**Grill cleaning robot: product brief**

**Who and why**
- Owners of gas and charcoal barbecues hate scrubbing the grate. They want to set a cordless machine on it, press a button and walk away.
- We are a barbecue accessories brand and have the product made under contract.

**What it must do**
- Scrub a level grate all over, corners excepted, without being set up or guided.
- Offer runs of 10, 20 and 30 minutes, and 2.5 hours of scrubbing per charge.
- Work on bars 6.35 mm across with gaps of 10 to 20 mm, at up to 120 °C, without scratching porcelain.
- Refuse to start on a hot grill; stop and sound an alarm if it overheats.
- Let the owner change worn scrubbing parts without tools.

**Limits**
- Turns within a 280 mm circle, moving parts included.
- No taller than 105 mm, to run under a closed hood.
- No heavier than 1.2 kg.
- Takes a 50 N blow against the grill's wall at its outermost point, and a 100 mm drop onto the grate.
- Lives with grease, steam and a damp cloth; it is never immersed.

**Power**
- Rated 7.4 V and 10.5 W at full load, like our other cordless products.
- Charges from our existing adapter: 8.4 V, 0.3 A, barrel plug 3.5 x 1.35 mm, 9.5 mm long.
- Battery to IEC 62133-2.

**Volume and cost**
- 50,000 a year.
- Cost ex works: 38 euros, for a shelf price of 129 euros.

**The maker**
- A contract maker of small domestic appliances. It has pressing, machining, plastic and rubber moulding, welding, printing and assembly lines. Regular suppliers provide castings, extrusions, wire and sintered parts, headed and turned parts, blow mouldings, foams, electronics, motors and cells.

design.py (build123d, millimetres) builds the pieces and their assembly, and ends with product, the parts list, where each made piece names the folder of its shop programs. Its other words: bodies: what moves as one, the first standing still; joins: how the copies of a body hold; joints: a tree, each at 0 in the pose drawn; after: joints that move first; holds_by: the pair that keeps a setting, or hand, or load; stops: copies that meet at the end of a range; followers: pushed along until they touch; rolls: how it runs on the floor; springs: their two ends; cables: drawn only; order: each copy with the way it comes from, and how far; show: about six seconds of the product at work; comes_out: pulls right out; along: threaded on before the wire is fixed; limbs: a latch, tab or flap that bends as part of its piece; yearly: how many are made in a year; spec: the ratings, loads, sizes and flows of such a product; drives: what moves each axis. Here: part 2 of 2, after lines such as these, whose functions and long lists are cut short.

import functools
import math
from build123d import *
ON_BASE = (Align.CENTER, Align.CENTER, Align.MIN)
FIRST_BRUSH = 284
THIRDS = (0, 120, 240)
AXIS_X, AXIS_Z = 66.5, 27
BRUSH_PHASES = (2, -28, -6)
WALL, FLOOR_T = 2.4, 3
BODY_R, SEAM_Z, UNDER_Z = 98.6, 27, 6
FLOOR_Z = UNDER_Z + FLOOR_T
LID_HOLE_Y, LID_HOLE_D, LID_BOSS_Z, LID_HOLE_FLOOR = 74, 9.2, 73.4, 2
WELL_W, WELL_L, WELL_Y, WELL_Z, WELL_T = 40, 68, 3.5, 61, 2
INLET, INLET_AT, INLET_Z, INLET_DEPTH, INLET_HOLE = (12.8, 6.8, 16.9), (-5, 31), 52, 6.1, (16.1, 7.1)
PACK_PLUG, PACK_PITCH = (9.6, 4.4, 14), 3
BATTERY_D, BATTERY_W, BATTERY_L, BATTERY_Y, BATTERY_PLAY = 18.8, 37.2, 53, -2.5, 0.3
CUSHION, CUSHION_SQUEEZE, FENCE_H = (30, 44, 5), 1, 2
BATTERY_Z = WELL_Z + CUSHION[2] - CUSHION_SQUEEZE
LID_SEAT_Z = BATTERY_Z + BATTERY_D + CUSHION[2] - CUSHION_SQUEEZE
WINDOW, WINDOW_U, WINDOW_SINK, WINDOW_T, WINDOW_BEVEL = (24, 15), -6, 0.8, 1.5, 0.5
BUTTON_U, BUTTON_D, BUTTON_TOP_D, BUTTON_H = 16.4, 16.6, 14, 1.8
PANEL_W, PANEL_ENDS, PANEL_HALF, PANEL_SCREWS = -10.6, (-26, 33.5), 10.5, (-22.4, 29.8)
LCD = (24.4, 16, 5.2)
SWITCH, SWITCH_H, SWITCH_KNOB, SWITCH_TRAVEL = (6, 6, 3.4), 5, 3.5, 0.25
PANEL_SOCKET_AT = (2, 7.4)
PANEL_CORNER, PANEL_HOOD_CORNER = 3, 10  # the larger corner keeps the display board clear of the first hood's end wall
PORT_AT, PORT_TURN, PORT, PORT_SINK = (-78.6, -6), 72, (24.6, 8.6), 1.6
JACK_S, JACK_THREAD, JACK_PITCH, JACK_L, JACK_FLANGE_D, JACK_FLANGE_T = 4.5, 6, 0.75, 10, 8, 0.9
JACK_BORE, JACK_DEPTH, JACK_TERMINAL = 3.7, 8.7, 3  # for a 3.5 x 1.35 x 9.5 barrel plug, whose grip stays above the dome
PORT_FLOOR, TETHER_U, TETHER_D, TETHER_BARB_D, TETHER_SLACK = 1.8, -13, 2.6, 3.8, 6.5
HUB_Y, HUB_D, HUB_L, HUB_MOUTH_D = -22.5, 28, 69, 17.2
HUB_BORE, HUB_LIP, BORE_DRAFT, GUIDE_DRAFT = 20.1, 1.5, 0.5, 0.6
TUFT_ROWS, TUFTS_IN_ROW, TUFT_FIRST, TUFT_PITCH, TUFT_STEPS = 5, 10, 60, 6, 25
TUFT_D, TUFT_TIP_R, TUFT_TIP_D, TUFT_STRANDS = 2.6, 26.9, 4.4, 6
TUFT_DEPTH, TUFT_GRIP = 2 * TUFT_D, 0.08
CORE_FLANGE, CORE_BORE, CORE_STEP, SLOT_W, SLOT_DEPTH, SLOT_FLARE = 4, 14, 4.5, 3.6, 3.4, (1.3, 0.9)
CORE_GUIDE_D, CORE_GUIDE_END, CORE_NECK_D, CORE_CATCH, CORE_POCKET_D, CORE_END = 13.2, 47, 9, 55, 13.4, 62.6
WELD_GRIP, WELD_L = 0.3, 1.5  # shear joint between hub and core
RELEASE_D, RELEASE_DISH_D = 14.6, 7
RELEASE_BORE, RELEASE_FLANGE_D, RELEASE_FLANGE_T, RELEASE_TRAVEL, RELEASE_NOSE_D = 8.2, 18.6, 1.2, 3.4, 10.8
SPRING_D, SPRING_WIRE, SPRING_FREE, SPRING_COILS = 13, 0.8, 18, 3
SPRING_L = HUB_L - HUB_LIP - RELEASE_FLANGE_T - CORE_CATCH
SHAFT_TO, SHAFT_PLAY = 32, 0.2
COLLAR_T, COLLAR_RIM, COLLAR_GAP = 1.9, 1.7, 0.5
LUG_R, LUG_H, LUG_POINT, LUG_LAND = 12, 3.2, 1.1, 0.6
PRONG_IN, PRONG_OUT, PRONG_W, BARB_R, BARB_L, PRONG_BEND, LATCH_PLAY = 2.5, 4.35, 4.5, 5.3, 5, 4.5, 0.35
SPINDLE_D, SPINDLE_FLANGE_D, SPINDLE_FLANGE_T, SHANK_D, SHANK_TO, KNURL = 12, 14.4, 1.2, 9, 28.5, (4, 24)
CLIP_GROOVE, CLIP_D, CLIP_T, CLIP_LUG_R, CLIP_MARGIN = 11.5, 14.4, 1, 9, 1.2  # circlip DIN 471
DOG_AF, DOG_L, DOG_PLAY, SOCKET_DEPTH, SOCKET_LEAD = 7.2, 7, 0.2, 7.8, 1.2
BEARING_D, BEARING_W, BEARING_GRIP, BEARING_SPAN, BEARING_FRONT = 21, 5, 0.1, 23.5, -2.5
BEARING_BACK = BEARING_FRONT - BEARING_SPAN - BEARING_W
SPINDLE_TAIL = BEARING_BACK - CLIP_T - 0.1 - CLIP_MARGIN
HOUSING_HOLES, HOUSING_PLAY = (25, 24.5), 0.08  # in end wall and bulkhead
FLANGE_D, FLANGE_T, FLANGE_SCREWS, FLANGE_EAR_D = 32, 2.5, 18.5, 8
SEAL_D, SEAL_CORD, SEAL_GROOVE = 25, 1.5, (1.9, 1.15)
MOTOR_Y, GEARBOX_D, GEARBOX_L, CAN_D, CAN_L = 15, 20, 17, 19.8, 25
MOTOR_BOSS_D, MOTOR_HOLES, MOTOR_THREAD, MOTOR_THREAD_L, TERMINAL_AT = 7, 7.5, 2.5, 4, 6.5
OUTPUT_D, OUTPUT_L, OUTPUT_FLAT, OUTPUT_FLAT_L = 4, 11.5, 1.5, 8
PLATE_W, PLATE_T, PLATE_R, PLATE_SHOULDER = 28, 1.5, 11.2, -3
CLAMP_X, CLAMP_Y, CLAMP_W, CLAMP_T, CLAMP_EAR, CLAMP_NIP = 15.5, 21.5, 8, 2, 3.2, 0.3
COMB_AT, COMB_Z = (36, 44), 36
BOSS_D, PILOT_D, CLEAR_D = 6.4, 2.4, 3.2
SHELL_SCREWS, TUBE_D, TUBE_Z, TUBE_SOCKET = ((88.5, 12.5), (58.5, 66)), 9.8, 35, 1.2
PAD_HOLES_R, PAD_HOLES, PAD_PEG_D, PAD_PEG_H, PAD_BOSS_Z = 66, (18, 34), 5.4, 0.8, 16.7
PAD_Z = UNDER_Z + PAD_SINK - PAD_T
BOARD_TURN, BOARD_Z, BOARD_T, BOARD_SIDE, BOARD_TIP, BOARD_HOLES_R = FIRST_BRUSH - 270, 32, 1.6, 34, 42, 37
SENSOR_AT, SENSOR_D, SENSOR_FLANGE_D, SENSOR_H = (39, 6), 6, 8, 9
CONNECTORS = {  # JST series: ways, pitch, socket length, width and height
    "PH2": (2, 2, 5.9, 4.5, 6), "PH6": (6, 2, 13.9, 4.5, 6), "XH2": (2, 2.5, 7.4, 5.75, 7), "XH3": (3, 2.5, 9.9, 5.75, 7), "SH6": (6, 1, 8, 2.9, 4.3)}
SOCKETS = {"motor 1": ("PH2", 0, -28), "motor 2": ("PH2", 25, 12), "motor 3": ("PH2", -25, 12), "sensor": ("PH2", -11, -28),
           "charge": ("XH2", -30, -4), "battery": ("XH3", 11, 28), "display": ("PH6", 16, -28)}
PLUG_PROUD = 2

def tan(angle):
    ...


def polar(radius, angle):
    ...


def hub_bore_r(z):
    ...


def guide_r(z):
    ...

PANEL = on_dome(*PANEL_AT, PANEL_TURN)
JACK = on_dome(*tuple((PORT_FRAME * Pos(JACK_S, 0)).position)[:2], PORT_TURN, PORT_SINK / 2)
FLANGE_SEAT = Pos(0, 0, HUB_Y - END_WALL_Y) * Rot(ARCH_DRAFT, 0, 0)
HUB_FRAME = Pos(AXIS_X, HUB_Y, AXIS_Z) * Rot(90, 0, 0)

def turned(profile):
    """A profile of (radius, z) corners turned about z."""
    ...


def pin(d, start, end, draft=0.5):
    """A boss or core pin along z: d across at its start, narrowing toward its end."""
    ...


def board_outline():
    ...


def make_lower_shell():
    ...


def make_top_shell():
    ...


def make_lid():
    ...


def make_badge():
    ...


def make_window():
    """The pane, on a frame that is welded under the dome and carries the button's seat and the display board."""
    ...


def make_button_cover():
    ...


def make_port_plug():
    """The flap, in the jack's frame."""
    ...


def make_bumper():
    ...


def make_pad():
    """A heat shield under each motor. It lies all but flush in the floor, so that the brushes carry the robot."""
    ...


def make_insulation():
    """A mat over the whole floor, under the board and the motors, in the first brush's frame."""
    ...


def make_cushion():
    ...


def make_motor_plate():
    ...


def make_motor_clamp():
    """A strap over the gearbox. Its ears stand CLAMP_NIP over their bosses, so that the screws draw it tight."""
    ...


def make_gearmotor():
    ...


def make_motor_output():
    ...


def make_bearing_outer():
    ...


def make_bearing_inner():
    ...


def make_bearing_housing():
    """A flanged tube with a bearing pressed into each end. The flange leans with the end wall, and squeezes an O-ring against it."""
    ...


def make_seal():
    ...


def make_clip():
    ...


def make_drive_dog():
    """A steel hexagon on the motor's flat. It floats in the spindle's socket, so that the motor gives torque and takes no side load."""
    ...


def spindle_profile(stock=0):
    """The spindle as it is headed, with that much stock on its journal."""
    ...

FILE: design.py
def make_spindle():
    """Its journal, ground to h6, is pushed by hand through both bearings, and held between its flange and a circlip. The shank is knurled for the shaft that is moulded over it."""
    with BuildPart() as spindle:
        add(turned(spindle_profile()))
        add(turned([(CLIP_GROOVE / 2, BEARING_BACK), (SPINDLE_D, BEARING_BACK), (SPINDLE_D, SPINDLE_TAIL + CLIP_MARGIN), (CLIP_GROOVE / 2, SPINDLE_TAIL + CLIP_MARGIN)]), mode=Mode.SUBTRACT)
        with BuildSketch(Plane.XY.offset(SPINDLE_TAIL)):
            RegularPolygon((DOG_AF + DOG_PLAY) / 2, 6, major_radius=False)
        extrude(amount=SOCKET_DEPTH, mode=Mode.SUBTRACT)
        add(pin(DOG_AF + 2 * SOCKET_LEAD, SPINDLE_TAIL, SPINDLE_TAIL + SOCKET_LEAD, 45), mode=Mode.SUBTRACT)
    return spindle.part


def make_brush_shaft():
    """The collar's rim laps over the housing's nose, and flings grease clear of the sealed bearing behind it."""
    pilot, catch, rim, play = (CORE_BORE - SHAFT_PLAY) / 2, CORE_CATCH + LATCH_PLAY, HOUSING_HOLES[0] / 2 + COLLAR_GAP, SHAFT_PLAY / 2
    with BuildPart() as shaft:
        add(turned([(0, -COLLAR_T), (rim - 0.1, -COLLAR_T), (rim, -COLLAR_T - COLLAR_RIM), (HUB_D / 2, -COLLAR_T - COLLAR_RIM), (HUB_D / 2, -0.25), (pilot, -0.1), (pilot, CORE_STEP - 1),
                    (guide_r(CORE_STEP) - play, CORE_STEP - 0.4), (guide_r(SHAFT_TO) - play, SHAFT_TO - 0.8), (guide_r(SHAFT_TO) - 0.9, SHAFT_TO), (0, SHAFT_TO)]))
        # Drive lugs, pointed so that they find the hub's flared slots
        with BuildSketch(Plane.YZ):
            flank = (SLOT_W - 0.3) / 2
            Polygon((-flank, -0.4), (flank, -0.4), (flank, LUG_H - LUG_POINT), (LUG_LAND / 2, LUG_H), (-LUG_LAND / 2, LUG_H), (-flank, LUG_H - LUG_POINT), align=None)
        extrude(amount=LUG_R, both=True)
        # Two barbed prongs, which click behind the hub core's neck
        with BuildPart():
            add(turned([(0, SHAFT_TO), (PRONG_OUT, SHAFT_TO), (PRONG_OUT, catch), (BARB_R, catch), (BARB_R, catch + 0.7), (PRONG_IN + 0.6, catch + BARB_L), (0, catch + BARB_L)]))
            Box(2 * BARB_R + 1, PRONG_W, 2 * HUB_L, mode=Mode.INTERSECT)
            with BuildSketch(Plane.XZ):
                with Locations((0, SHAFT_TO + 15)):
                    RectangleRounded(2 * PRONG_IN, 30, 1)
            extrude(amount=PRONG_W, both=True, mode=Mode.SUBTRACT)
        add(turned(spindle_profile()), mode=Mode.SUBTRACT)
    return shaft.part


# Brush

def tuft_spots():
    """Angle and station of every tuft: helical rows, from the free end inward. The innermost tufts lie clear of the drive slots."""
    return [((row * TUFT_STEPS // TUFT_ROWS - k) % TUFT_STEPS * 360 / TUFT_STEPS, TUFT_FIRST - k * TUFT_PITCH) for row in range(TUFT_ROWS) for k in range(TUFTS_IN_ROW)]


def tuft_place(angle, station):
    return Rot(0, 0, angle) * Pos(HUB_D / 2 - TUFT_DEPTH, 0, station) * Rot(0, 90, 0)


def tuft_holes():
    hole = turned([(0, -TUFT_D / 2 * tan(31)), (TUFT_D / 2, 0), (TUFT_D / 2, TUFT_DEPTH + 1), (0, TUFT_DEPTH + 1)])
    return [tuft_place(*spot) * hole for spot in tuft_spots()]


def hub_blank():
    lip = HUB_L - HUB_LIP
    return turned([(HUB_BORE / 2 + 0.3, CORE_FLANGE), (HUB_D / 2, CORE_FLANGE), (HUB_D / 2, HUB_L - 0.4), (HUB_D / 2 - 0.4, HUB_L), (HUB_MOUTH_D / 2 - 0.05, HUB_L),
                   (HUB_MOUTH_D / 2, lip), (hub_bore_r(lip), lip), (hub_bore_r(CORE_FLANGE + 0.3), CORE_FLANGE + 0.3)])


def make_hub():
    """Hub and core are welded first, and then drilled as one. Each tuft's anchor lies deep in the hub's wall, and its fold in the core, which it keys."""
    with BuildPart() as hub:
        add(hub_blank())
        add(tuft_holes(), mode=Mode.SUBTRACT)
    return hub.part


def core_blank():
    """The sleeve that fills the hub: drive slots, stepped bore, the neck that the prongs catch, and the spring's pocket."""
    band, weld = (HUB_BORE + WELD_GRIP) / 2, CORE_FLANGE + WELD_L
    with BuildPart() as core:
        # The band behind the flange melts into the hub's bore as they are welded; drawn as moulded
        add(turned([(CORE_BORE / 2 + 0.5, 0), (HUB_D / 2 - 0.4, 0), (HUB_D / 2, 0.4), (HUB_D / 2 - 0.04, CORE_FLANGE), (band, CORE_FLANGE), (band - 0.04, weld),
                    (hub_bore_r(weld) - 0.02, weld + 0.3), (hub_bore_r(CORE_END) - 0.06, CORE_END - 0.4), (hub_bore_r(CORE_END) - 0.4, CORE_END),
                    (CORE_POCKET_D / 2 + 0.5, CORE_END), (CORE_POCKET_D / 2 + 0.07, CORE_END - 0.5), (CORE_POCKET_D / 2, CORE_CATCH), (CORE_NECK_D / 2, CORE_CATCH),
                    (CORE_NECK_D / 2 + 0.03, CORE_CATCH - 2), (guide_r(CORE_GUIDE_END), CORE_GUIDE_END), (guide_r(CORE_STEP + 0.2), CORE_STEP + 0.2), (CORE_GUIDE_D / 2 + 0.2, CORE_STEP),
                    (CORE_BORE / 2, CORE_STEP), (CORE_BORE / 2 + 0.09, 0.45)]))
        with BuildSketch(Plane.YZ):
            side = [(SLOT_W / 2 + SLOT_FLARE[0], 0), (SLOT_W / 2 + 0.05, SLOT_FLARE[1]), (SLOT_W / 2 - 0.03, SLOT_DEPTH)]
            Polygon(*side, *[(-y, z) for y, z in side[::-1]], align=None)
        extrude(amount=HUB_D, both=True, mode=Mode.SUBTRACT)
    return core.part


def make_hub_core():
    with BuildPart() as core:
        add(core_blank())
        add(tuft_holes(), mode=Mode.SUBTRACT)
    return core.part


def make_release_button():
    flange, nose = HUB_L - HUB_LIP, CORE_CATCH + RELEASE_TRAVEL
    with BuildPart() as button:
        with BuildSketch(Plane.XZ):
            with BuildLine():
                ThreePointArc((0, HUB_L - 0.3), (RELEASE_DISH_D / 4, HUB_L - 0.15), (RELEASE_DISH_D / 2, HUB_L + 0.3))
                Polyline((RELEASE_DISH_D / 2, HUB_L + 0.3), (RELEASE_D / 2 - 0.4, HUB_L + 0.3), (RELEASE_D / 2, HUB_L - 0.1), (RELEASE_D / 2 + 0.05, flange),
                         (RELEASE_FLANGE_D / 2, flange), (RELEASE_FLANGE_D / 2 - 0.03, flange - RELEASE_FLANGE_T), (RELEASE_NOSE_D / 2 + 0.15, flange - RELEASE_FLANGE_T),
                         (RELEASE_NOSE_D / 2, nose), (RELEASE_BORE / 2 + 0.15, nose), (RELEASE_BORE / 2, nose + 0.3), (RELEASE_BORE / 2 - 0.08, flange - 0.5), (0, flange - 0.5), (0, HUB_L - 0.3))
            make_face()
        revolve(axis=Axis.Z)
    return button.part


def make_release_spring():
    return turned([(SPRING_D / 2 - SPRING_WIRE, 0), (SPRING_D / 2, 0), (SPRING_D / 2, SPRING_L), (SPRING_D / 2 - SPRING_WIRE, SPRING_L)])


def make_tuft():
    """A bundle of filaments folded round a wire anchor, which splays toward its trimmed tip."""
    with BuildPart() as tuft:
        for z, d in ((TUFT_DEPTH - 0.1, TUFT_D - 0.05), (TUFT_TIP_R - HUB_D / 2 + TUFT_DEPTH, TUFT_TIP_D)):
            with BuildSketch(Plane.XY.offset(z)):
                with BuildLine():
                    Spline(*[polar(d / 2 * (0.8 if k % 2 else 1), k * 180 / TUFT_STRANDS) for k in range(2 * TUFT_STRANDS)], periodic=True)
                make_face()
        loft(ruled=True)
        Cylinder((TUFT_D + TUFT_GRIP) / 2, TUFT_DEPTH - 0.1, align=ON_BASE)
    return tuft.part


# Electrics

def make_main_board():
    with BuildPart() as board:
        with BuildSketch():
            add(board_outline())
            with PolarLocations(BOARD_HOLES_R, 3, start_angle=90):
                Circle(CLEAR_D / 2, mode=Mode.SUBTRACT)
        extrude(amount=BOARD_T)
    return board.part


def make_display_board():
    with BuildPart() as board:
        with BuildSketch() as outline:
            with Locations((sum(PANEL_ENDS) / 2, 0)):
                Rectangle(PANEL_ENDS[1] - PANEL_ENDS[0], 2 * PANEL_HALF)
            at_hood, *others = outline.vertices().sort_by_distance((PANEL_ENDS[0], -PANEL_HALF))
            fillet(others, PANEL_CORNER)
            fillet(outline.vertices().sort_by_distance(at_hood)[0], PANEL_HOOD_CORNER)
            with Locations(*[(u, 0) for u in PANEL_SCREWS]):
                Circle(1.2, mode=Mode.SUBTRACT)
        extrude(amount=BOARD_T)
    return board.part


def make_lcd():
    with BuildPart() as lcd:
        Box(*LCD, align=ON_BASE)
        with Locations((0, -0.8, LCD[2])):
            Box(LCD[0] - 3.5, LCD[1] - 6, 0.6, mode=Mode.SUBTRACT)
    return lcd.part


def make_switch():
    with BuildPart() as switch:
        Box(*SWITCH, align=ON_BASE)
        with Locations((0, 0, 1.5)):
            Cylinder(SWITCH_KNOB / 2 + 0.05, SWITCH[2], align=ON_BASE, mode=Mode.SUBTRACT)
    return switch.part


def make_switch_plunger():
    return pin(SWITCH_KNOB, 1.5 + SWITCH_TRAVEL, SWITCH_H, 0)


def make_socket(series):
    _, _, length, width, height = CONNECTORS[series]
    with BuildPart() as socket:
        Box(length, width, height, align=ON_BASE)
        with Locations((0, 0, 1.2)):
            Box(length - 1, width - 1, height, align=ON_BASE, mode=Mode.SUBTRACT)
            with Locations((0, width / 2)):
                Box(1.6, 2, height, align=ON_BASE, mode=Mode.SUBTRACT)
    return socket.part


def make_plug(series):
    _, _, length, width, height = CONNECTORS[series]
    with BuildPart() as plug:
        with Locations((0, 0, 1.2)):
            Box(length - 0.96, width - 0.96, height, align=ON_BASE)
            with Locations((0, width / 2 - 0.5)):
                Box(1.4, 1, height, align=ON_BASE)
        with Locations((0, 0, height + 0.2)):
            Box(length, width - 0.96, PLUG_PROUD - 0.2, align=ON_BASE)
    return plug.part


def make_jack():
    """Panel socket for the adapter's 3.5 x 1.35 barrel plug; its flange bears on z = 0."""
    floor = JACK_FLANGE_T - JACK_DEPTH
    with BuildPart() as jack:
        add(turned([(0, -JACK_L), (JACK_THREAD / 2 - 0.4, -JACK_L), (JACK_THREAD / 2, 0.4 - JACK_L), (JACK_THREAD / 2, 0), (JACK_FLANGE_D / 2, 0), (JACK_FLANGE_D / 2, JACK_FLANGE_T - 0.3),
                    (JACK_FLANGE_D / 2 - 0.3, JACK_FLANGE_T), (JACK_BORE / 2, JACK_FLANGE_T), (JACK_BORE / 2, floor), (0.65, floor), (0.65, JACK_FLANGE_T - 1.6), (0, JACK_FLANGE_T - 1.6)]))
        with Locations((-1.3, 0, -JACK_L), (1.3, 0, -JACK_L)):
            Box(0.4, 1.6, JACK_TERMINAL, align=(Align.CENTER, Align.CENTER, Align.MAX))
    return jack.part


def make_jack_nut():
    with BuildPart() as nut:
        with BuildSketch():
            RegularPolygon(5, 6, major_radius=False)
            Circle(JACK_THREAD / 2, mode=Mode.SUBTRACT)
        extrude(amount=3)
        add(turned([(0, 0), (5, 0), (5.8, 0.6), (5.8, 2.4), (5, 3), (0, 3)]), mode=Mode.INTERSECT)
    return nut.part


def make_inlet():
    """Panel half of the battery's connector: a flange above the well's floor, two sprung ears under it, and the latch's nub."""
    floor, ear = WELL_Z - INLET_Z, INLET_HOLE[0] / 2 - 0.15
    with BuildPart() as inlet:
        Box(*INLET, align=ON_BASE)
        with Locations((0, 0, floor)):
            Box(INLET_HOLE[0] + 2.6, INLET[1], 1.2, align=ON_BASE)
        with BuildSketch(Plane.XZ):
            Polygon((0, 0), (ear, 0), (ear, 3), (ear + 0.65, floor - WELL_T - 0.1), (ear, floor - WELL_T - 0.1), (ear, floor - 0.5), (ear - 0.7, floor - 0.5),
                    (ear - 0.7, 1), (0, 1), align=None)
            mirror(about=Plane.YZ)
        extrude(amount=2, both=True)
        with Locations((0, -INLET[1] / 2, INLET[2] - 2)):
            Box(2.4, 1.4, 1.5, align=ON_BASE)
        with Locations((0, 0, INLET[2] - INLET_DEPTH)):
            Box(PACK_PLUG[0] + 0.2, PACK_PLUG[1] + 0.2, INLET_DEPTH, align=ON_BASE, mode=Mode.SUBTRACT)
    return inlet.part


def make_pack_plug():
    arm, hook = -INLET[1] / 2 - 0.8, INLET_DEPTH - 2.1
    with BuildPart() as plug:
        Box(*PACK_PLUG, align=ON_BASE)
        with BuildSketch(Plane.YZ):
            Polygon((0, PACK_PLUG[2] - 1), (arm - 0.8, PACK_PLUG[2] - 1), (arm - 0.8, hook - 1.8), (arm, hook - 1.8), (arm + 0.7, hook), (arm, hook),
                    (arm, PACK_PLUG[2] - 2.2), (0, PACK_PLUG[2] - 2.2), align=None)
        extrude(amount=1.7, both=True)
    return plug.part


def make_battery():
    with BuildPart() as pack:
        with BuildSketch(Plane.XZ):
            with Locations((0, BATTERY_D / 2)):
                SlotOverall(BATTERY_W, BATTERY_D)
        extrude(amount=BATTERY_L / 2, both=True)
        fillet(pack.edges().group_by(Axis.Y)[0] + pack.edges().group_by(Axis.Y)[-1], 1)
    return pack.part


def make_sensor():
    """A thermistor on the face of a thin black cap, which looks at the grate through the floor; drawn solid"""
    return turned([(0, 0), (SENSOR_D / 2 - 0.4, 0), (SENSOR_D / 2, 0.4), (SENSOR_D / 2, FLOOR_T), (SENSOR_FLANGE_D / 2, FLOOR_T), (SENSOR_FLANGE_D / 2, FLOOR_T + 0.5),
                   (2, FLOOR_T + 0.5), (2, SENSOR_H), (0, SENSOR_H)])


# Screws

def pan_screw(d, length, head_d, head_h, point):
    with BuildPart() as screw:
        add(turned([(0, -length), (d * (0.1 if point > 1 else 0.38), -length), (d / 2, point - length), (d / 2, 0), (head_d / 2, 0), (head_d / 2, head_h * 0.5), (head_d * 0.33, head_h), (0, head_h)]))
        with Locations((0, 0, head_h)):
            Box(d, d / 4, head_h, mode=Mode.SUBTRACT)
            Box(d / 4, d, head_h, mode=Mode.SUBTRACT)
    return screw.part


def make_screw():
    return pan_screw(2.9, 9.5, 5.5, 2.4, 2.3)


def make_small_screw():
    return pan_screw(2.2, 6.5, 4.2, 1.8, 1.75)


def make_motor_screw():
    return pan_screw(MOTOR_THREAD, 5, 5, 2.1, 0.3)


def make_pad_screw():
    with BuildPart() as screw:
        add(turned([(0, -9.5), (0.3, -9.5), (1.45, -7.2), (1.45, -1.3), (2.75, 0), (0, 0)]))
        Box(2.9, 0.7, 2, mode=Mode.SUBTRACT)
        Box(0.7, 2.9, 2, mode=Mode.SUBTRACT)
    return screw.part


# Places

FRAMES = [Rot(0, 0, FIRST_BRUSH + third) for third in THIRDS]
HUBS = [frame * HUB_FRAME * Rot(0, 0, phase) for frame, phase in zip(FRAMES, BRUSH_PHASES)]
MOTORS = [frame * HUB_FRAME * Pos(0, 0, HUB_Y - MOTOR_Y) for frame in FRAMES]
HOUSINGS = [frame * HUB_FRAME for frame in FRAMES]
BEARING_SPOTS = [Pos(0, 0, z) for z in (BEARING_FRONT - BEARING_W, BEARING_BACK)]
BOARD = Pos(0, 0, BOARD_Z) * Rot(0, 0, BOARD_TURN)
SOCKET_PLACES = {name: BOARD * Pos(x, y, BOARD_T) for name, (_, x, y) in SOCKETS.items()}
PH2 = [place for name, place in SOCKET_PLACES.items() if SOCKETS[name][0] == "PH2"]
DISPLAY = PANEL.location * Pos(0, 0, PANEL_W)
PANEL_SOCKET = DISPLAY * Pos(PANEL_SOCKET_AT[0], PANEL_SOCKET_AT[1] - CONNECTORS["SH6"][4] / 2, -BOARD_T - CONNECTORS["SH6"][3] / 2) * Rot(-90, 0, 0)
JACK_PLACE = JACK.location * Pos(0, 0, -PORT_SINK)
INLET_PLACE = Pos(*INLET_AT, INLET_Z)
PACK_PLUG_PLACE = INLET_PLACE * Pos(0, 0, INLET[2] - INLET_DEPTH)
UPSIDE_DOWN = Rot(180, 0, 0)

if __name__ == "__main__":
    bumper, pad, pad_screw, cushion = make_bumper(), make_pad(), make_pad_screw(), make_cushion()
    gearmotor, output, plate, clamp = make_gearmotor(), make_motor_output(), make_motor_plate(), make_motor_clamp()
    housing, seal, outer_ring, inner_ring = make_bearing_housing(), make_seal(), make_bearing_outer(), make_bearing_inner()
    dog, spindle, shaft, clip = make_drive_dog(), make_spindle(), make_brush_shaft(), make_clip()
    hub, core, release, spring, tuft = make_hub(), make_hub_core(), make_release_button(), make_release_spring(), make_tuft()
    screw, small_screw, motor_screw = make_screw(), make_small_screw(), make_motor_screw()
    socket, plug = make_socket("PH2"), make_plug("PH2")
    assembly = Compound(children=[
        FRAMES[0] * make_lower_shell(),  # Lower shell-1
        Pos() * make_top_shell(),  # Top shell-1
        Pos() * make_lid(),  # Lid-1
        Pos() * make_badge(),  # Badge-1
        PANEL.location * make_window(),  # Window-1
        PANEL.location * Pos(BUTTON_U, 0) * make_button_cover(),  # Button cover-1
        JACK.location * make_port_plug(),  # Port plug-1
        *[frame * bumper for frame in FRAMES],  # Bumper
        *[frame * Pos(0, 0, PAD_Z) * pad for frame in FRAMES],  # Bottom pad
        *[frame * Pos(*polar(PAD_HOLES_R, a), PAD_Z + 0.2) * UPSIDE_DOWN * pad_screw for frame in FRAMES for a in PAD_HOLES],  # Pad screw
        FRAMES[0] * Pos(0, 0, FLOOR_Z) * make_insulation(),  # Insulation-1
        FRAMES[0] * Pos(*SENSOR_AT, UNDER_Z) * make_sensor(),  # Heat sensor-1
        *[place * gearmotor for place in MOTORS],  # Gearmotor
        *[place * Rot(0, 0, phase) * output for place, phase in zip(MOTORS, BRUSH_PHASES)],  # Gearmotor output
        *[place * plate for place in MOTORS],  # Motor plate
        *[place * Pos(x, 0, PLATE_T) * motor_screw for place in MOTORS for x in (-MOTOR_HOLES, MOTOR_HOLES)],  # Motor screw
        *[frame * Pos(AXIS_X, CLAMP_Y, AXIS_Z) * clamp for frame in FRAMES],  # Motor clamp
        *[frame * Pos(AXIS_X + x, CLAMP_Y, AXIS_Z + CLAMP_EAR) * screw for frame in FRAMES for x in (-CLAMP_X, CLAMP_X)],  # Clamp screw
        *[place * Pos(0, 0, HUB_Y - MOTOR_Y + OUTPUT_L - OUTPUT_FLAT_L) * dog for place in HUBS],  # Drive dog
        *[place * housing for place in HOUSINGS],  # Bearing housing
        *[place * FLANGE_SEAT * Pos(0, 0, SEAL_GROOVE[1] / 2) * seal for place in HOUSINGS],  # Housing seal
        *[place * Pos(x, 0, FLANGE_SEAT.position.Z + FLANGE_T) * screw for place in HOUSINGS for x in (-FLANGE_SCREWS, FLANGE_SCREWS)],  # Housing screw
        *[place * at * outer_ring for place in HOUSINGS for at in BEARING_SPOTS],  # Bearing outer ring
        *[place * at * inner_ring for place in HUBS for at in BEARING_SPOTS],  # Bearing inner ring
        *[place * spindle for place in HUBS],  # Spindle
        *[place * shaft for place in HUBS],  # Brush shaft
        *[place * Pos(0, 0, BEARING_BACK - CLIP_T - 0.05) * clip for place in HUBS],  # Shaft clip
        *[place * hub for place in HUBS],  # Hub
        *[place * core for place in HUBS],  # Hub core
        *[place * release for place in HUBS],  # Release button
        *[place * Pos(0, 0, CORE_CATCH) * spring for place in HUBS],  # Release spring
        *[place * tuft_place(*spot) * tuft for place in HUBS for spot in tuft_spots()],  # Tuft
        BOARD * make_main_board(),  # Main board-1
        *[BOARD * Pos(*polar(BOARD_HOLES_R, 90 + third), BOARD_T) * screw for third in THIRDS],  # Board screw
        *[place * socket for place in PH2],  # Two-way socket
        *[place * plug for place in PH2],  # Two-way plug
        SOCKET_PLACES["charge"] * make_socket("XH2"),  # Charge socket-1
        SOCKET_PLACES["charge"] * make_plug("XH2"),  # Charge plug-1
        SOCKET_PLACES["battery"] * make_socket("XH3"),  # Battery socket-1
        SOCKET_PLACES["battery"] * make_plug("XH3"),  # Battery plug-1
        SOCKET_PLACES["display"] * make_socket("PH6"),  # Six-way socket-1
        SOCKET_PLACES["display"] * make_plug("PH6"),  # Six-way plug-1
        DISPLAY * Pos(0, 0, -BOARD_T) * make_display_board(),  # Display board-1
        DISPLAY * Pos(WINDOW_U, 0) * make_lcd(),  # LCD-1
        DISPLAY * Pos(BUTTON_U, 0) * make_switch(),  # Start switch-1
        DISPLAY * Pos(BUTTON_U, 0) * make_switch_plunger(),  # Switch plunger-1
        PANEL_SOCKET * make_socket("SH6"),  # Display socket-1
        PANEL_SOCKET * make_plug("SH6"),  # Display plug-1
        *[DISPLAY * Pos(u, 0, -BOARD_T) * UPSIDE_DOWN * small_screw for u in PANEL_SCREWS],  # Display screw
        JACK_PLACE * make_jack(),  # Charging jack-1
        JACK_PLACE * Pos(0, 0, -PORT_FLOOR - 0.06) * UPSIDE_DOWN * make_jack_nut(),  # Jack nut-1
        *[frame * Pos(*at, TUBE_Z - TUBE_SOCKET - 2) * UPSIDE_DOWN * screw for frame in FRAMES for at in SHELL_SCREWS],  # Shell screw
        *[Pos(0, BATTERY_Y, z) * cushion for z in (WELL_Z, LID_SEAT_Z - CUSHION[2])],  # Cushion
        INLET_PLACE * make_inlet(),  # Battery inlet-1
        Pos(0, BATTERY_Y, BATTERY_Z) * make_battery(),  # Battery-1
        PACK_PLUG_PLACE * make_pack_plug(),  # Pack plug-1
        Pos(0, LID_HOLE_Y, LID_BOSS_Z + LID_HOLE_FLOOR) * screw,  # Lid screw-1
    ])


def spot(place, x=0, y=0, z=0):
    return list((place * Pos(x, y, z)).position)


def way(place, x=0, y=0, z=1):
    return list(((place * Pos(x, y, z)).position - place.position).normalized())


def copies(name, count, first=1):
    return [f"{name}-{n}" for n in range(first, first + count)]


def on_wire(place, at, heading):
    return ["body", spot(place, *at), way(place, *heading)]


def into_plug(name, pole):
    """The last two points of a lead: over its plug on the main board, and in it."""
    ways, pitch, _, _, height = CONNECTORS[SOCKETS[name][0]]
    return [on_wire(SOCKET_PLACES[name], ((pole - (ways - 1) / 2) * pitch, 0, height + PLUG_PROUD + rise), (0, 0, -1)) for rise in (1.5, 0)]


def lead(d, colour, *points):
    return {"d": d, "finish": f"{colour} plastic", "through": list(points)}


def motor_lead(k, pole):
    back, side = MOTOR_Y + GEARBOX_L + CAN_L + 2.4, 1 - 2 * pole
    return lead(1.2, ("red", "black")[pole], on_wire(FRAMES[k], (AXIS_X - 1, back, AXIS_Z + side * TERMINAL_AT), (-1, 0, 0)),
                on_wire(FRAMES[k], (52, back - 1.5, AXIS_Z + 2 + side * 5), (-1, -0.3, 0.15 - 0.15 * side)),
                on_wire(FRAMES[k], (*COMB_AT, COMB_Z - 4 + side), (-1, -1, 0.1)),
                on_wire(FRAMES[k], (24, 35, 39 + side), (-1, -0.8, 0.2)),
                on_wire(FRAMES[k], (12, 15, 44 + side), (0, -1, 0.4)),
                on_wire(FRAMES[k], (21, 1 - side, 50 + side), (1, -0.2, 0)), *into_plug(f"motor {k + 1}", pole))


def pack_contact(pole):
    """Where a pole lies in both halves of the battery's connector: 0 is plus, 1 the thermistor and 2 minus, as on J1."""
    return (pole - 1) * PACK_PITCH

def pack_lead(pole, colour):
    loop, top = 2 - pole, PACK_PLUG_PLACE.position.Z + PACK_PLUG[2]
    x = 9.5 + 2 * loop
    return lead(1.3, colour, on_wire(Pos(), (x, BATTERY_Y + BATTERY_L / 2, top - 6), (0, 1, 0)), on_wire(Pos(), (x, INLET_AT[1], top), UP),
                on_wire(Pos(), ((x + INLET_AT[0] + pack_contact(pole)) / 2, INLET_AT[1], top + 5.8 + 1.5 * loop), (-1, 0, 0)),
                on_wire(PACK_PLUG_PLACE, (pack_contact(pole), 0, PACK_PLUG[2]), DOWN))


def inlet_lead(pole, colour):
    """Like the charging and display leads, it lies in a loop under a lobe, so that the top shell lifts 50 before it is unplugged."""
    x = INLET_AT[0] + pack_contact(pole)
    return lead(1.3, colour, on_wire(INLET_PLACE, (pack_contact(pole), 0, 0), DOWN), on_wire(Pos(), (x, 37.5, 45.5), (0, 1, 0)), on_wire(Pos(), (x, 60, 47), (0, 1, 0.1)),
                on_wire(Pos(), (x + 4, 68, 55), (0.4, 0, 1)), on_wire(Pos(), (x + 8, 58, 62), (0.1, -1, 0)), on_wire(Pos(), (x + 8.5, 38, 50.5), (0, -1, -0.15)), *into_plug("battery", pole))


def charge_lead(pole, colour):
    """Red comes from the jack's centre pin."""
    side = 1.3 * (2 * pole - 1)
    return lead(1.2, colour, on_wire(JACK_PLACE, (side, -0.8, -JACK_L - JACK_TERMINAL / 2), (0, -1, 0)), on_wire(Pos(), (-56 + side, -13, 49 + side), (0.3, -1, 0.4)),
                on_wire(Pos(), (-47, -33, 56 + side), (1, -0.4, 0)), on_wire(Pos(), (-31 + side, -23, 54 + side), (0.2, 1, -0.2)), *into_plug("charge", pole))


def display_lead(pole, colour):
    rise = 2.5 - pole
    return lead(0.8, colour, on_wire(PANEL_SOCKET, (-rise, 0, CONNECTORS["SH6"][4] + PLUG_PROUD), (0, 0, 1)), on_wire(Pos(), (40, -39 + rise / 2, 56 + rise), (1, 0.1, 0)),
                on_wire(Pos(), (58, -29, 56 + rise), (0, 1, 0)), on_wire(Pos(), (46, -19, 53 + rise), (-1, 0, -0.15)),
                on_wire(SOCKET_PLACES["display"], (6 - 2 * rise, 0, 17 + rise), (-1, 0, 0)), *into_plug("display", pole))


def drive_steps(k):
    """The motor drops in from above. Housing, bearings and shaft are built up on the bench, and slide in through the tunnel onto the drive dog."""
    out, back, n = way(HUBS[k]), way(HUBS[k], z=-1), k + 1
    front, rear = [[f"Bearing outer ring-{m}", f"Bearing inner ring-{m}"] for m in (2 * n - 1, 2 * n)]
    return [{"group": f"drive {n}", "steps": [{"put": [f"Gearmotor-{n}", f"Gearmotor output-{n}"]}, put(f"Motor plate-{n}", out, 15), put(copies("Motor screw", 2, 2 * k + 1), out, 15),
                                              put(f"Drive dog-{n}", out, 15)]},
            put(f"@drive {n}", UP, 55), put(f"Motor clamp-{n}", UP, 35), put(copies("Clamp screw", 2, 2 * k + 1), UP, 40),
            {"group": f"shaft {n}", "steps": [{"put": [f"Spindle-{n}"]}, put(f"Brush shaft-{n}", out, 40)]},
            {"group": f"bearings {n}", "steps": [{"put": [f"Bearing housing-{n}"]}, put(front, out, 10), put(rear, back, 10), put(f"@shaft {n}", out, 40),
                                                 put(f"Shaft clip-{n}", back, 10), put(f"Housing seal-{n}", back, 35)]},
            put(f"@bearings {n}", out, 100), put(copies("Housing screw", 2, 2 * k + 1), out, 85)]


def brush_steps(k):
    """Button and spring go into the hub, and the core is welded in; then the tufts are set."""
    spots = tuft_spots()
    steps = [{"put": [f"Hub-{k + 1}"]}, *[put(f"{name}-{k + 1}", way(HUBS[k], z=-1), HUB_L) for name in ("Release button", "Release spring", "Hub core")]]
    for angle in sorted({a for a, _ in spots}):
        steps.append(put([TUFTS[k][n] for n, (a, _) in enumerate(spots) if a == angle], way(HUBS[k], *polar(1, angle), 0), 20))
    return steps


def put(names, heading, travel):
    return {"put": [names] if isinstance(names, str) else names, "from": heading, "travel": travel}


def bought(name, finish, material, grams, **more):
    return {"bought": name, "finish": finish, "material": material, "grams": grams, **more}


def made(name, material, finish, **more):
    return {"folder": name, "material": material, "finish": finish, **more}


UP, DOWN = [0, 0, 1], [0, 0, -1]
BRUSHES = range(3)
TUFTS = [copies("Tuft", len(tuft_spots()), 1 + k * len(tuft_spots())) for k in BRUSHES]
PRONGS = [(k, side, f"prong {k + 1}{letter}") for k in BRUSHES for side, letter in ((1, "a"), (-1, "b"))]
INSIDE = way(DISPLAY, z=-1)
BLUE, BLACK, RUBBER = "#1f5cb4 plastic", "#17171a plastic", "black rubber"
RATED_TORQUE, PEAK_TORQUE, BRUSH_RPM = 0.09, 0.22, 170
VOLTS, FREE_AMPS, LIMIT_AMPS, LOGIC_AMPS = 7.4, 0.1, 1, 0.02
RATED_AMPS = LOGIC_AMPS + 3 * (FREE_AMPS + (LIMIT_AMPS - FREE_AMPS) * RATED_TORQUE / PEAK_TORQUE)
GEARMOTOR = f"DC gear motor 20 mm, {VOLTS} V, 1.4 W at the shaft, 56:1, {BRUSH_RPM} rpm"
BEARING = "ball bearing S6801-2RS, 12 x 21 x 5, stainless, sealed"
TACT_SWITCH = "tactile switch 6 x 6 x 5, 12 V 50 mA, with return dome"
PACK_CONNECTOR = "wire-to-wire connector of the Micro-Fit kind, 3 mm pitch, 3-way, 5 A, keyed"
BOARD_SOCKETS = [*copies("Two-way socket", 4), "Charge socket-1", "Battery socket-1", "Six-way socket-1"]

product = {
    "name": "Grill cleaning robot",
    "yearly": 50000,
    "pieces": {
        "Lower shell": made("lower_shell", "PA6-GF30", BLACK),
        "Top shell": made("top_shell", "PC", BLUE),
        "Lid": made("lid", "PC", BLUE),
        "Badge": made("badge", "stainless steel 304", "polished stainless steel"),
        "Window": made("window", "PC", "clear"),
        "Button cover": made("button_cover", "silicone", RUBBER),
        "Port plug": made("port_plug", "silicone", RUBBER),
        "Bumper": made("bumper", "silicone", RUBBER),
        "Bottom pad": made("bottom_pad", "PA6-GF30", BLACK),
        "Insulation": made("insulation", "felt", "white felt"),  # self-adhesive glass-fibre mat
        "Cushion": made("cushion", "foam", "dark grey foam"),
        "Motor plate": made("motor_plate", "galvanised steel DX51D", "zinc steel"),
        "Motor clamp": made("motor_clamp", "PA6-GF30", BLACK),
        "Drive dog": made("drive_dog", "sintered steel", "steel"),
        "Bearing housing": made("bearing_housing", "PA6-GF30", BLACK),
        "Spindle": made("spindle", "cold-heading steel C10C", "zinc steel"),
        "Brush shaft": made("brush_shaft", "PA6-GF30", BLACK),
        "Hub": made("hub", "PA6-GF30", BLACK),
        "Hub core": made("hub_core", "PA6-GF30", BLACK),
        "Release button": made("release_button", "PBT-GF30", BLACK),
        "Release spring": made("release_spring", "stainless steel 304", "stainless steel"),
        "Main board": made("main_board", "FR4", "green plastic"),
        "Display board": made("display_board", "FR4", "green plastic"),
        # Filament and anchor wire are bought, and the tufting machine folds them into tufts; each is drawn as one solid
        "Tuft": bought("bristle tuft, heat-stabilised PA66 filament 0.9 with wire anchor", "#4f6fe8 plastic", "PA6", 0.1),
        "Gearmotor": bought(GEARMOTOR, "zinc steel", "steel", 44, threads=[
            {"male": False, "d": MOTOR_THREAD, "pitch": 0.45, "from": [x, 0, 0], "to": [x, 0, -MOTOR_THREAD_L]} for x in (-MOTOR_HOLES, MOTOR_HOLES)]),
        "Gearmotor output": bought(GEARMOTOR, "steel", "steel", 2),
        "Bearing outer ring": bought(BEARING, "stainless steel", "stainless steel 420", 4),
        "Bearing inner ring": bought(BEARING, "stainless steel", "stainless steel 420", 2),
        "Housing seal": {"bought": f"ORING {SEAL_D}x{SEAL_CORD}", "material": "rubber FKM"},
        "Battery": bought("lithium-ion battery pack 2S 18500, 7.4 V 1400 mAh, with protection board and 100k thermistor", "#2f7fd0 plastic", "lithium-ion cells", 72),
        "Battery inlet": bought(f"{PACK_CONNECTOR}, panel plug", "black plastic", "PBT", 1.2),
        "Pack plug": bought(f"{PACK_CONNECTOR}, latching receptacle", "black plastic", "PBT", 0.7),
        "Shaft clip": bought(f"circlip DIN 471 {SPINDLE_D} x {CLIP_T}", "blackened steel", "spring steel", 0.5, flexible=True),
        "Heat sensor": bought("NTC thermistor 100k, surface probe in a black anodised cap 0.3 thick, 250 C", "black anodised aluminium", "aluminium", 0.3),
        "Charging jack": bought("DC panel socket 3.5 x 1.35, 12 V 1 A", "black plastic", "PBT", 1,
                                threads=[{"male": True, "d": JACK_THREAD, "pitch": JACK_PITCH, "from": [0, 0, 0], "to": [0, 0, -JACK_L]}]),
        "Jack nut": {"bought": f"ISO4035 M{JACK_THREAD}x{JACK_PITCH}"},
        "LCD": bought("segment LCD module with I2C driver and blue backlight, 3.3 V 15 mA", "#55575e plastic", "glass", 3),
        "Start switch": bought(TACT_SWITCH, "steel", "PA6", 0.2),
        "Switch plunger": bought(TACT_SWITCH, "black plastic", "PA6", 0.05),
        **{f"{name} {part}": bought(f"JST {series[:2]} {part}, {CONNECTORS[series][0]}-way, keyed", "white plastic", "PA6", 0.3)
           for name, series in (("Two-way", "PH2"), ("Charge", "XH2"), ("Battery", "XH3"), ("Six-way", "PH6"), ("Display", "SH6")) for part in ("socket", "plug")},
        "Pad screw": bought("countersunk tapping screw ISO 7050 2.9 x 9.5, stainless", "stainless steel", "stainless steel 304", 0.5,
                            threads=[{"male": True, "d": 2.9, "pitch": -1.1, "from": [0, 0, -1.3], "to": [0, 0, -9.5]}]),
        **{f"{name} screw": {"bought": "TAPPING 2.9x9.5", "finish": "stainless steel"} for name in ("Clamp", "Housing", "Board", "Shell", "Lid")},
        "Display screw": {"bought": "TAPPING 2.2x6.5", "finish": "stainless steel"},
        "Motor screw": {"bought": f"ISO7045 M{MOTOR_THREAD}x5"},  # with a locking patch on its thread
    },
    "bodies": {
        "body": ["Lower shell-1"],
        **{f"shaft {k + 1}": [*(f"{name}-{k + 1}" for name in ("Brush shaft", "Spindle", "Drive dog", "Gearmotor output", "Shaft clip")), *copies("Bearing inner ring", 2, 2 * k + 1)] for k in BRUSHES},
        **{f"roller {k + 1}": [f"Hub-{k + 1}", f"Hub core-{k + 1}", f"Release spring-{k + 1}", *TUFTS[k]] for k in BRUSHES},
        **{f"release button {k + 1}": [f"Release button-{k + 1}"] for k in BRUSHES},
        "start button": ["Switch plunger-1"],
    },
    "joins": [
        ["Lid-1", "Top shell-1", "snap"],  # the screw locks the lid; the ramped hooks keep its front down, and let go at about 65 N
        ["Port plug-1", "Top shell-1", "snap"], ["Battery inlet-1", "Top shell-1", "snap"], ["Pack plug-1", "Battery inlet-1", "snap"],
        ["Heat sensor-1", "Lower shell-1", "glue"], ["Insulation-1", "Lower shell-1", "glue"],
        ["Badge-1", "Lid-1", "glue"],  # by a film of tape that peels off
        # Ultrasonic welds: the window by its energy director, each core by a shear joint
        ["Window-1", "Top shell-1", "weld"], *[[f"Hub core-{k + 1}", f"Hub-{k + 1}", "weld"] for k in BRUSHES],
        *[[name, "Main board-1", "solder"] for name in BOARD_SOCKETS],
        *[[name, "Display board-1", "solder"] for name in ("LCD-1", "Start switch-1", "Display socket-1")],
        # The plugs hold by their contacts and friction locks
        *[[name.replace("socket", "plug"), name, "press"] for name in (*BOARD_SOCKETS, "Display socket-1")],
        *[[name, f"Bearing housing-{k + 1}", "press"] for k in BRUSHES for name in copies("Bearing outer ring", 2, 2 * k + 1)],
        *[[f"{a}-{k + 1}", f"{b}-{k + 1}", how] for k in BRUSHES for a, b, how in (("Brush shaft", "Spindle", "overmould"), ("Shaft clip", "Spindle", "snap"), ("Motor clamp", "Gearmotor", "clamp"))],
        # Each tuft is held by its wire anchor, which bites 0.4 into both sides of the hole
        *[[name, f"Hub-{k + 1}", "press"] for k in BRUSHES for name in TUFTS[k]],
    ],
    "joints": [
        *[{"name": f"brush {k + 1}", "type": "hinge", "on": "body", "moves": f"shaft {k + 1}", "at": spot(HUBS[k]), "axis": way(HUBS[k])} for k in BRUSHES],
        *[{"name": f"pull off {k + 1}", "type": "slide", "on": f"shaft {k + 1}", "moves": f"roller {k + 1}", "at": spot(HUBS[k]), "axis": way(HUBS[k]),
           "range": [0, CORE_CATCH + BARB_L + 2], "comes_out": True, "after": {f"release {k + 1}": RELEASE_TRAVEL}, "holds_by": [f"Brush shaft-{k + 1}", f"Hub core-{k + 1}"]} for k in BRUSHES],
        *[{"name": f"release {k + 1}", "type": "slide", "on": f"roller {k + 1}", "moves": f"release button {k + 1}", "at": spot(HUBS[k], z=HUB_L), "axis": way(HUBS[k], z=-1),
           "range": [0, RELEASE_TRAVEL]} for k in BRUSHES],
        {"name": "start", "type": "slide", "on": "body", "moves": "start button", "at": spot(DISPLAY, BUTTON_U, 0, SWITCH_H), "axis": INSIDE, "range": [0, SWITCH_TRAVEL]},
    ],
    "limbs": [{"name": name, "of": f"Brush shaft-{k + 1}", "box": [[min(side, side * (BARB_R + 1)), -PRONG_W, SHAFT_TO + 1], [max(side, side * (BARB_R + 1)), PRONG_W, HUB_L]],
               "at": spot(HUBS[k], side * (PRONG_IN + PRONG_OUT) / 2, 0, SHAFT_TO + 1), "axis": way(HUBS[k], 0, -side, 0), "range": [0, PRONG_BEND]} for k, side, name in PRONGS],
    "followers": [{"joint": name, "between": [name, f"Release button-{k + 1}", f"Hub core-{k + 1}"], "toward": -1} for k, _, name in PRONGS],
    "stops": [{"joint": f"release {k + 1}", "at": at, "between": [f"Release button-{k + 1}", f"{name}-{k + 1}"]} for k in BRUSHES for at, name in ((0, "Hub"), (RELEASE_TRAVEL, "Hub core"))],
    "springs": [{"copy": f"Release spring-{k + 1}", "from": [f"roller {k + 1}", spot(HUBS[k], z=CORE_CATCH)], "to": [f"release button {k + 1}", spot(HUBS[k], z=CORE_CATCH + SPRING_L)]} for k in BRUSHES],
    # The peak torque is that at the bridges' limit of 1 A; the speed is that without load.
    "drives": [{"joint": f"brush {k + 1}", "by": [f"Gearmotor-{k + 1}", f"Gearmotor output-{k + 1}"], "rated": RATED_TORQUE, "peak": PEAK_TORQUE, "speed": 6 * BRUSH_RPM} for k in BRUSHES],
    "rolls": {"along": way(FRAMES[0], 1, 0, 0), "wheels": [["brush 1", *TUFTS[0]]], "driven_by": "brush 1"},
    # Rails: the battery gives 7.4 V through fuse F1, 1.4 A with all motors at their rated torque and 3 A at most, and 25 mA for the buzzer; U2 makes 3.3 V of it, 20 mA;
    # the adapter is a two-cell charger, 8.4 V at 0.3 A, and feeds the battery from the jack through the cut-out Q3, Q4 and fuse F2.
    # Motors 1 to 3: H-bridges U3 to U5, each limited to 1 A, by the red and black pairs from J2 to J4. The controller U1 reads each bridge's peak current:
    # it reverses a brush that stays at the limit for 0.3 s, and after three tries stops all motors and sounds the alarm.
    # Heat sensor: an analogue input of U1, by the white pair from J5. In the 5 s before the start its bare cap warms by about 1 K over a grate at 120 C
    # and by 3 K at 250 C; U1 reads 0.1 K, and refuses a hot grill by this rise. Battery and its thermistor: three leads to the inlet, and on to J1.
    # Charging jack: a pair to J6. Display, backlight and start button: six leads from J7; holding the button stops all three bridges.
    "cables": [
        *[motor_lead(k, pole) for k in BRUSHES for pole in (0, 1)],
        *[lead(0.8, "white", on_wire(FRAMES[0], (SENSOR_AT[0], SENSOR_AT[1] + pole - 0.5, UNDER_Z + SENSOR_H), UP), on_wire(FRAMES[0], (SENSOR_AT[0], pole - 2, 38), (0, -0.3, 1)),
               on_wire(FRAMES[0], (34, 2 * pole - 10.5, 49), (-1, -0.3, 0)), *into_plug("sensor", pole)) for pole in (0, 1)],
        *[run(pole, colour) for run in (pack_lead, inlet_lead) for pole, colour in enumerate(("red", "yellow", "black"))],
        *[charge_lead(pole, colour) for pole, colour in enumerate(("red", "black"))],
        *[display_lead(pole, colour) for pole, colour in enumerate(("red", "black", "yellow", "green", "blue", "white"))],
    ],
    "order": [
        {"put": ["Lower shell-1"]},
        put("Heat sensor-1", UP, 55),
        put(copies("Bottom pad", 3), DOWN, 10),
        put(copies("Pad screw", 6), DOWN, 15),
        put("Insulation-1", UP, 55),
        *[step for k in BRUSHES for step in drive_steps(k)],
        {"group": "main board", "steps": [{"put": ["Main board-1"]}, put(BOARD_SOCKETS, UP, 10)]},
        put("@main board", UP, 30),
        put(copies("Board screw", 3), UP, 35),
        put(copies("Two-way plug", 4), UP, 25),
        put(copies("Bumper", 3), UP, 40),
        {"group": "display", "steps": [{"put": ["Display board-1"]}, put("LCD-1", way(DISPLAY), 10), put(["Start switch-1", "Switch plunger-1"], way(DISPLAY), 10),
                                       put("Display socket-1", INSIDE, 10), put("Display plug-1", way(PANEL_SOCKET), 12)]},
        {"group": "top", "steps": [{"put": ["Top shell-1"]}, put("Window-1", INSIDE, 50), put("Button cover-1", INSIDE, 50), put("@display", INSIDE, 50), put(copies("Display screw", 2), INSIDE, 40),
                                   put("Charging jack-1", way(JACK_PLACE), 20), put("Jack nut-1", way(JACK_PLACE, z=-1), 40), put("Port plug-1", way(JACK_PLACE), 25), put("Battery inlet-1", UP, 25)]},
        put(["Charge plug-1", "Six-way plug-1", "Battery plug-1"], UP, 25),  # on their leads, while the top shell is held above
        put("@top", UP, 40),
        put(copies("Shell screw", 6), DOWN, 45),
        put("Cushion-1", UP, 20),
        put("Battery-1", UP, 20),
        put("Pack plug-1", UP, 20),
        put("Cushion-2", UP, 20),
        {"group": "lid", "steps": [{"put": ["Lid-1"]}, put("Badge-1", UP, 10)]},
        put("@lid", UP, 20),
        put("Lid screw-1", UP, 30),
        *[step for k in BRUSHES for step in ({"group": f"brush {k + 1}", "steps": brush_steps(k)}, put(f"@brush {k + 1}", way(HUBS[k]), 85))],
    ],
    "show": [
        {"move": {"start": SWITCH_TRAVEL}, "seconds": 0.3},
        {"move": {"start": 0}, "seconds": 0.3},
        {"move": {"brush 1": 360, "brush 2": -720, "brush 3": -720}, "seconds": 1.8, "steady": True},
        {"move": {"brush 1": -360, "brush 2": 360, "brush 3": 360}, "seconds": 2.4, "steady": True},
        {"move": {"brush 1": 0, "brush 2": -360, "brush 3": -360}, "seconds": 1.2, "steady": True},
    ],
    # A jammed brush takes the drive's peak torque.
    "spec": {"size": [221, 221, 94], "grams": 1000, "volts": VOLTS, "watts": round(VOLTS * RATED_AMPS, 1), "run_hours": 2.5, "hot": {name: 120 for name in copies("Bottom pad", 3)},
             "loads": [*[{"joint": f"brush {k + 1}", "newton_metres": PEAK_TORQUE} for k in BRUSHES],
                       {"on": "Hub-1", "newtons": 50, "way": way(FRAMES[0], -1, 0, 0), "at": spot(HUBS[0], z=HUB_L)}]},  # a brush's end strikes the grill's wall
}
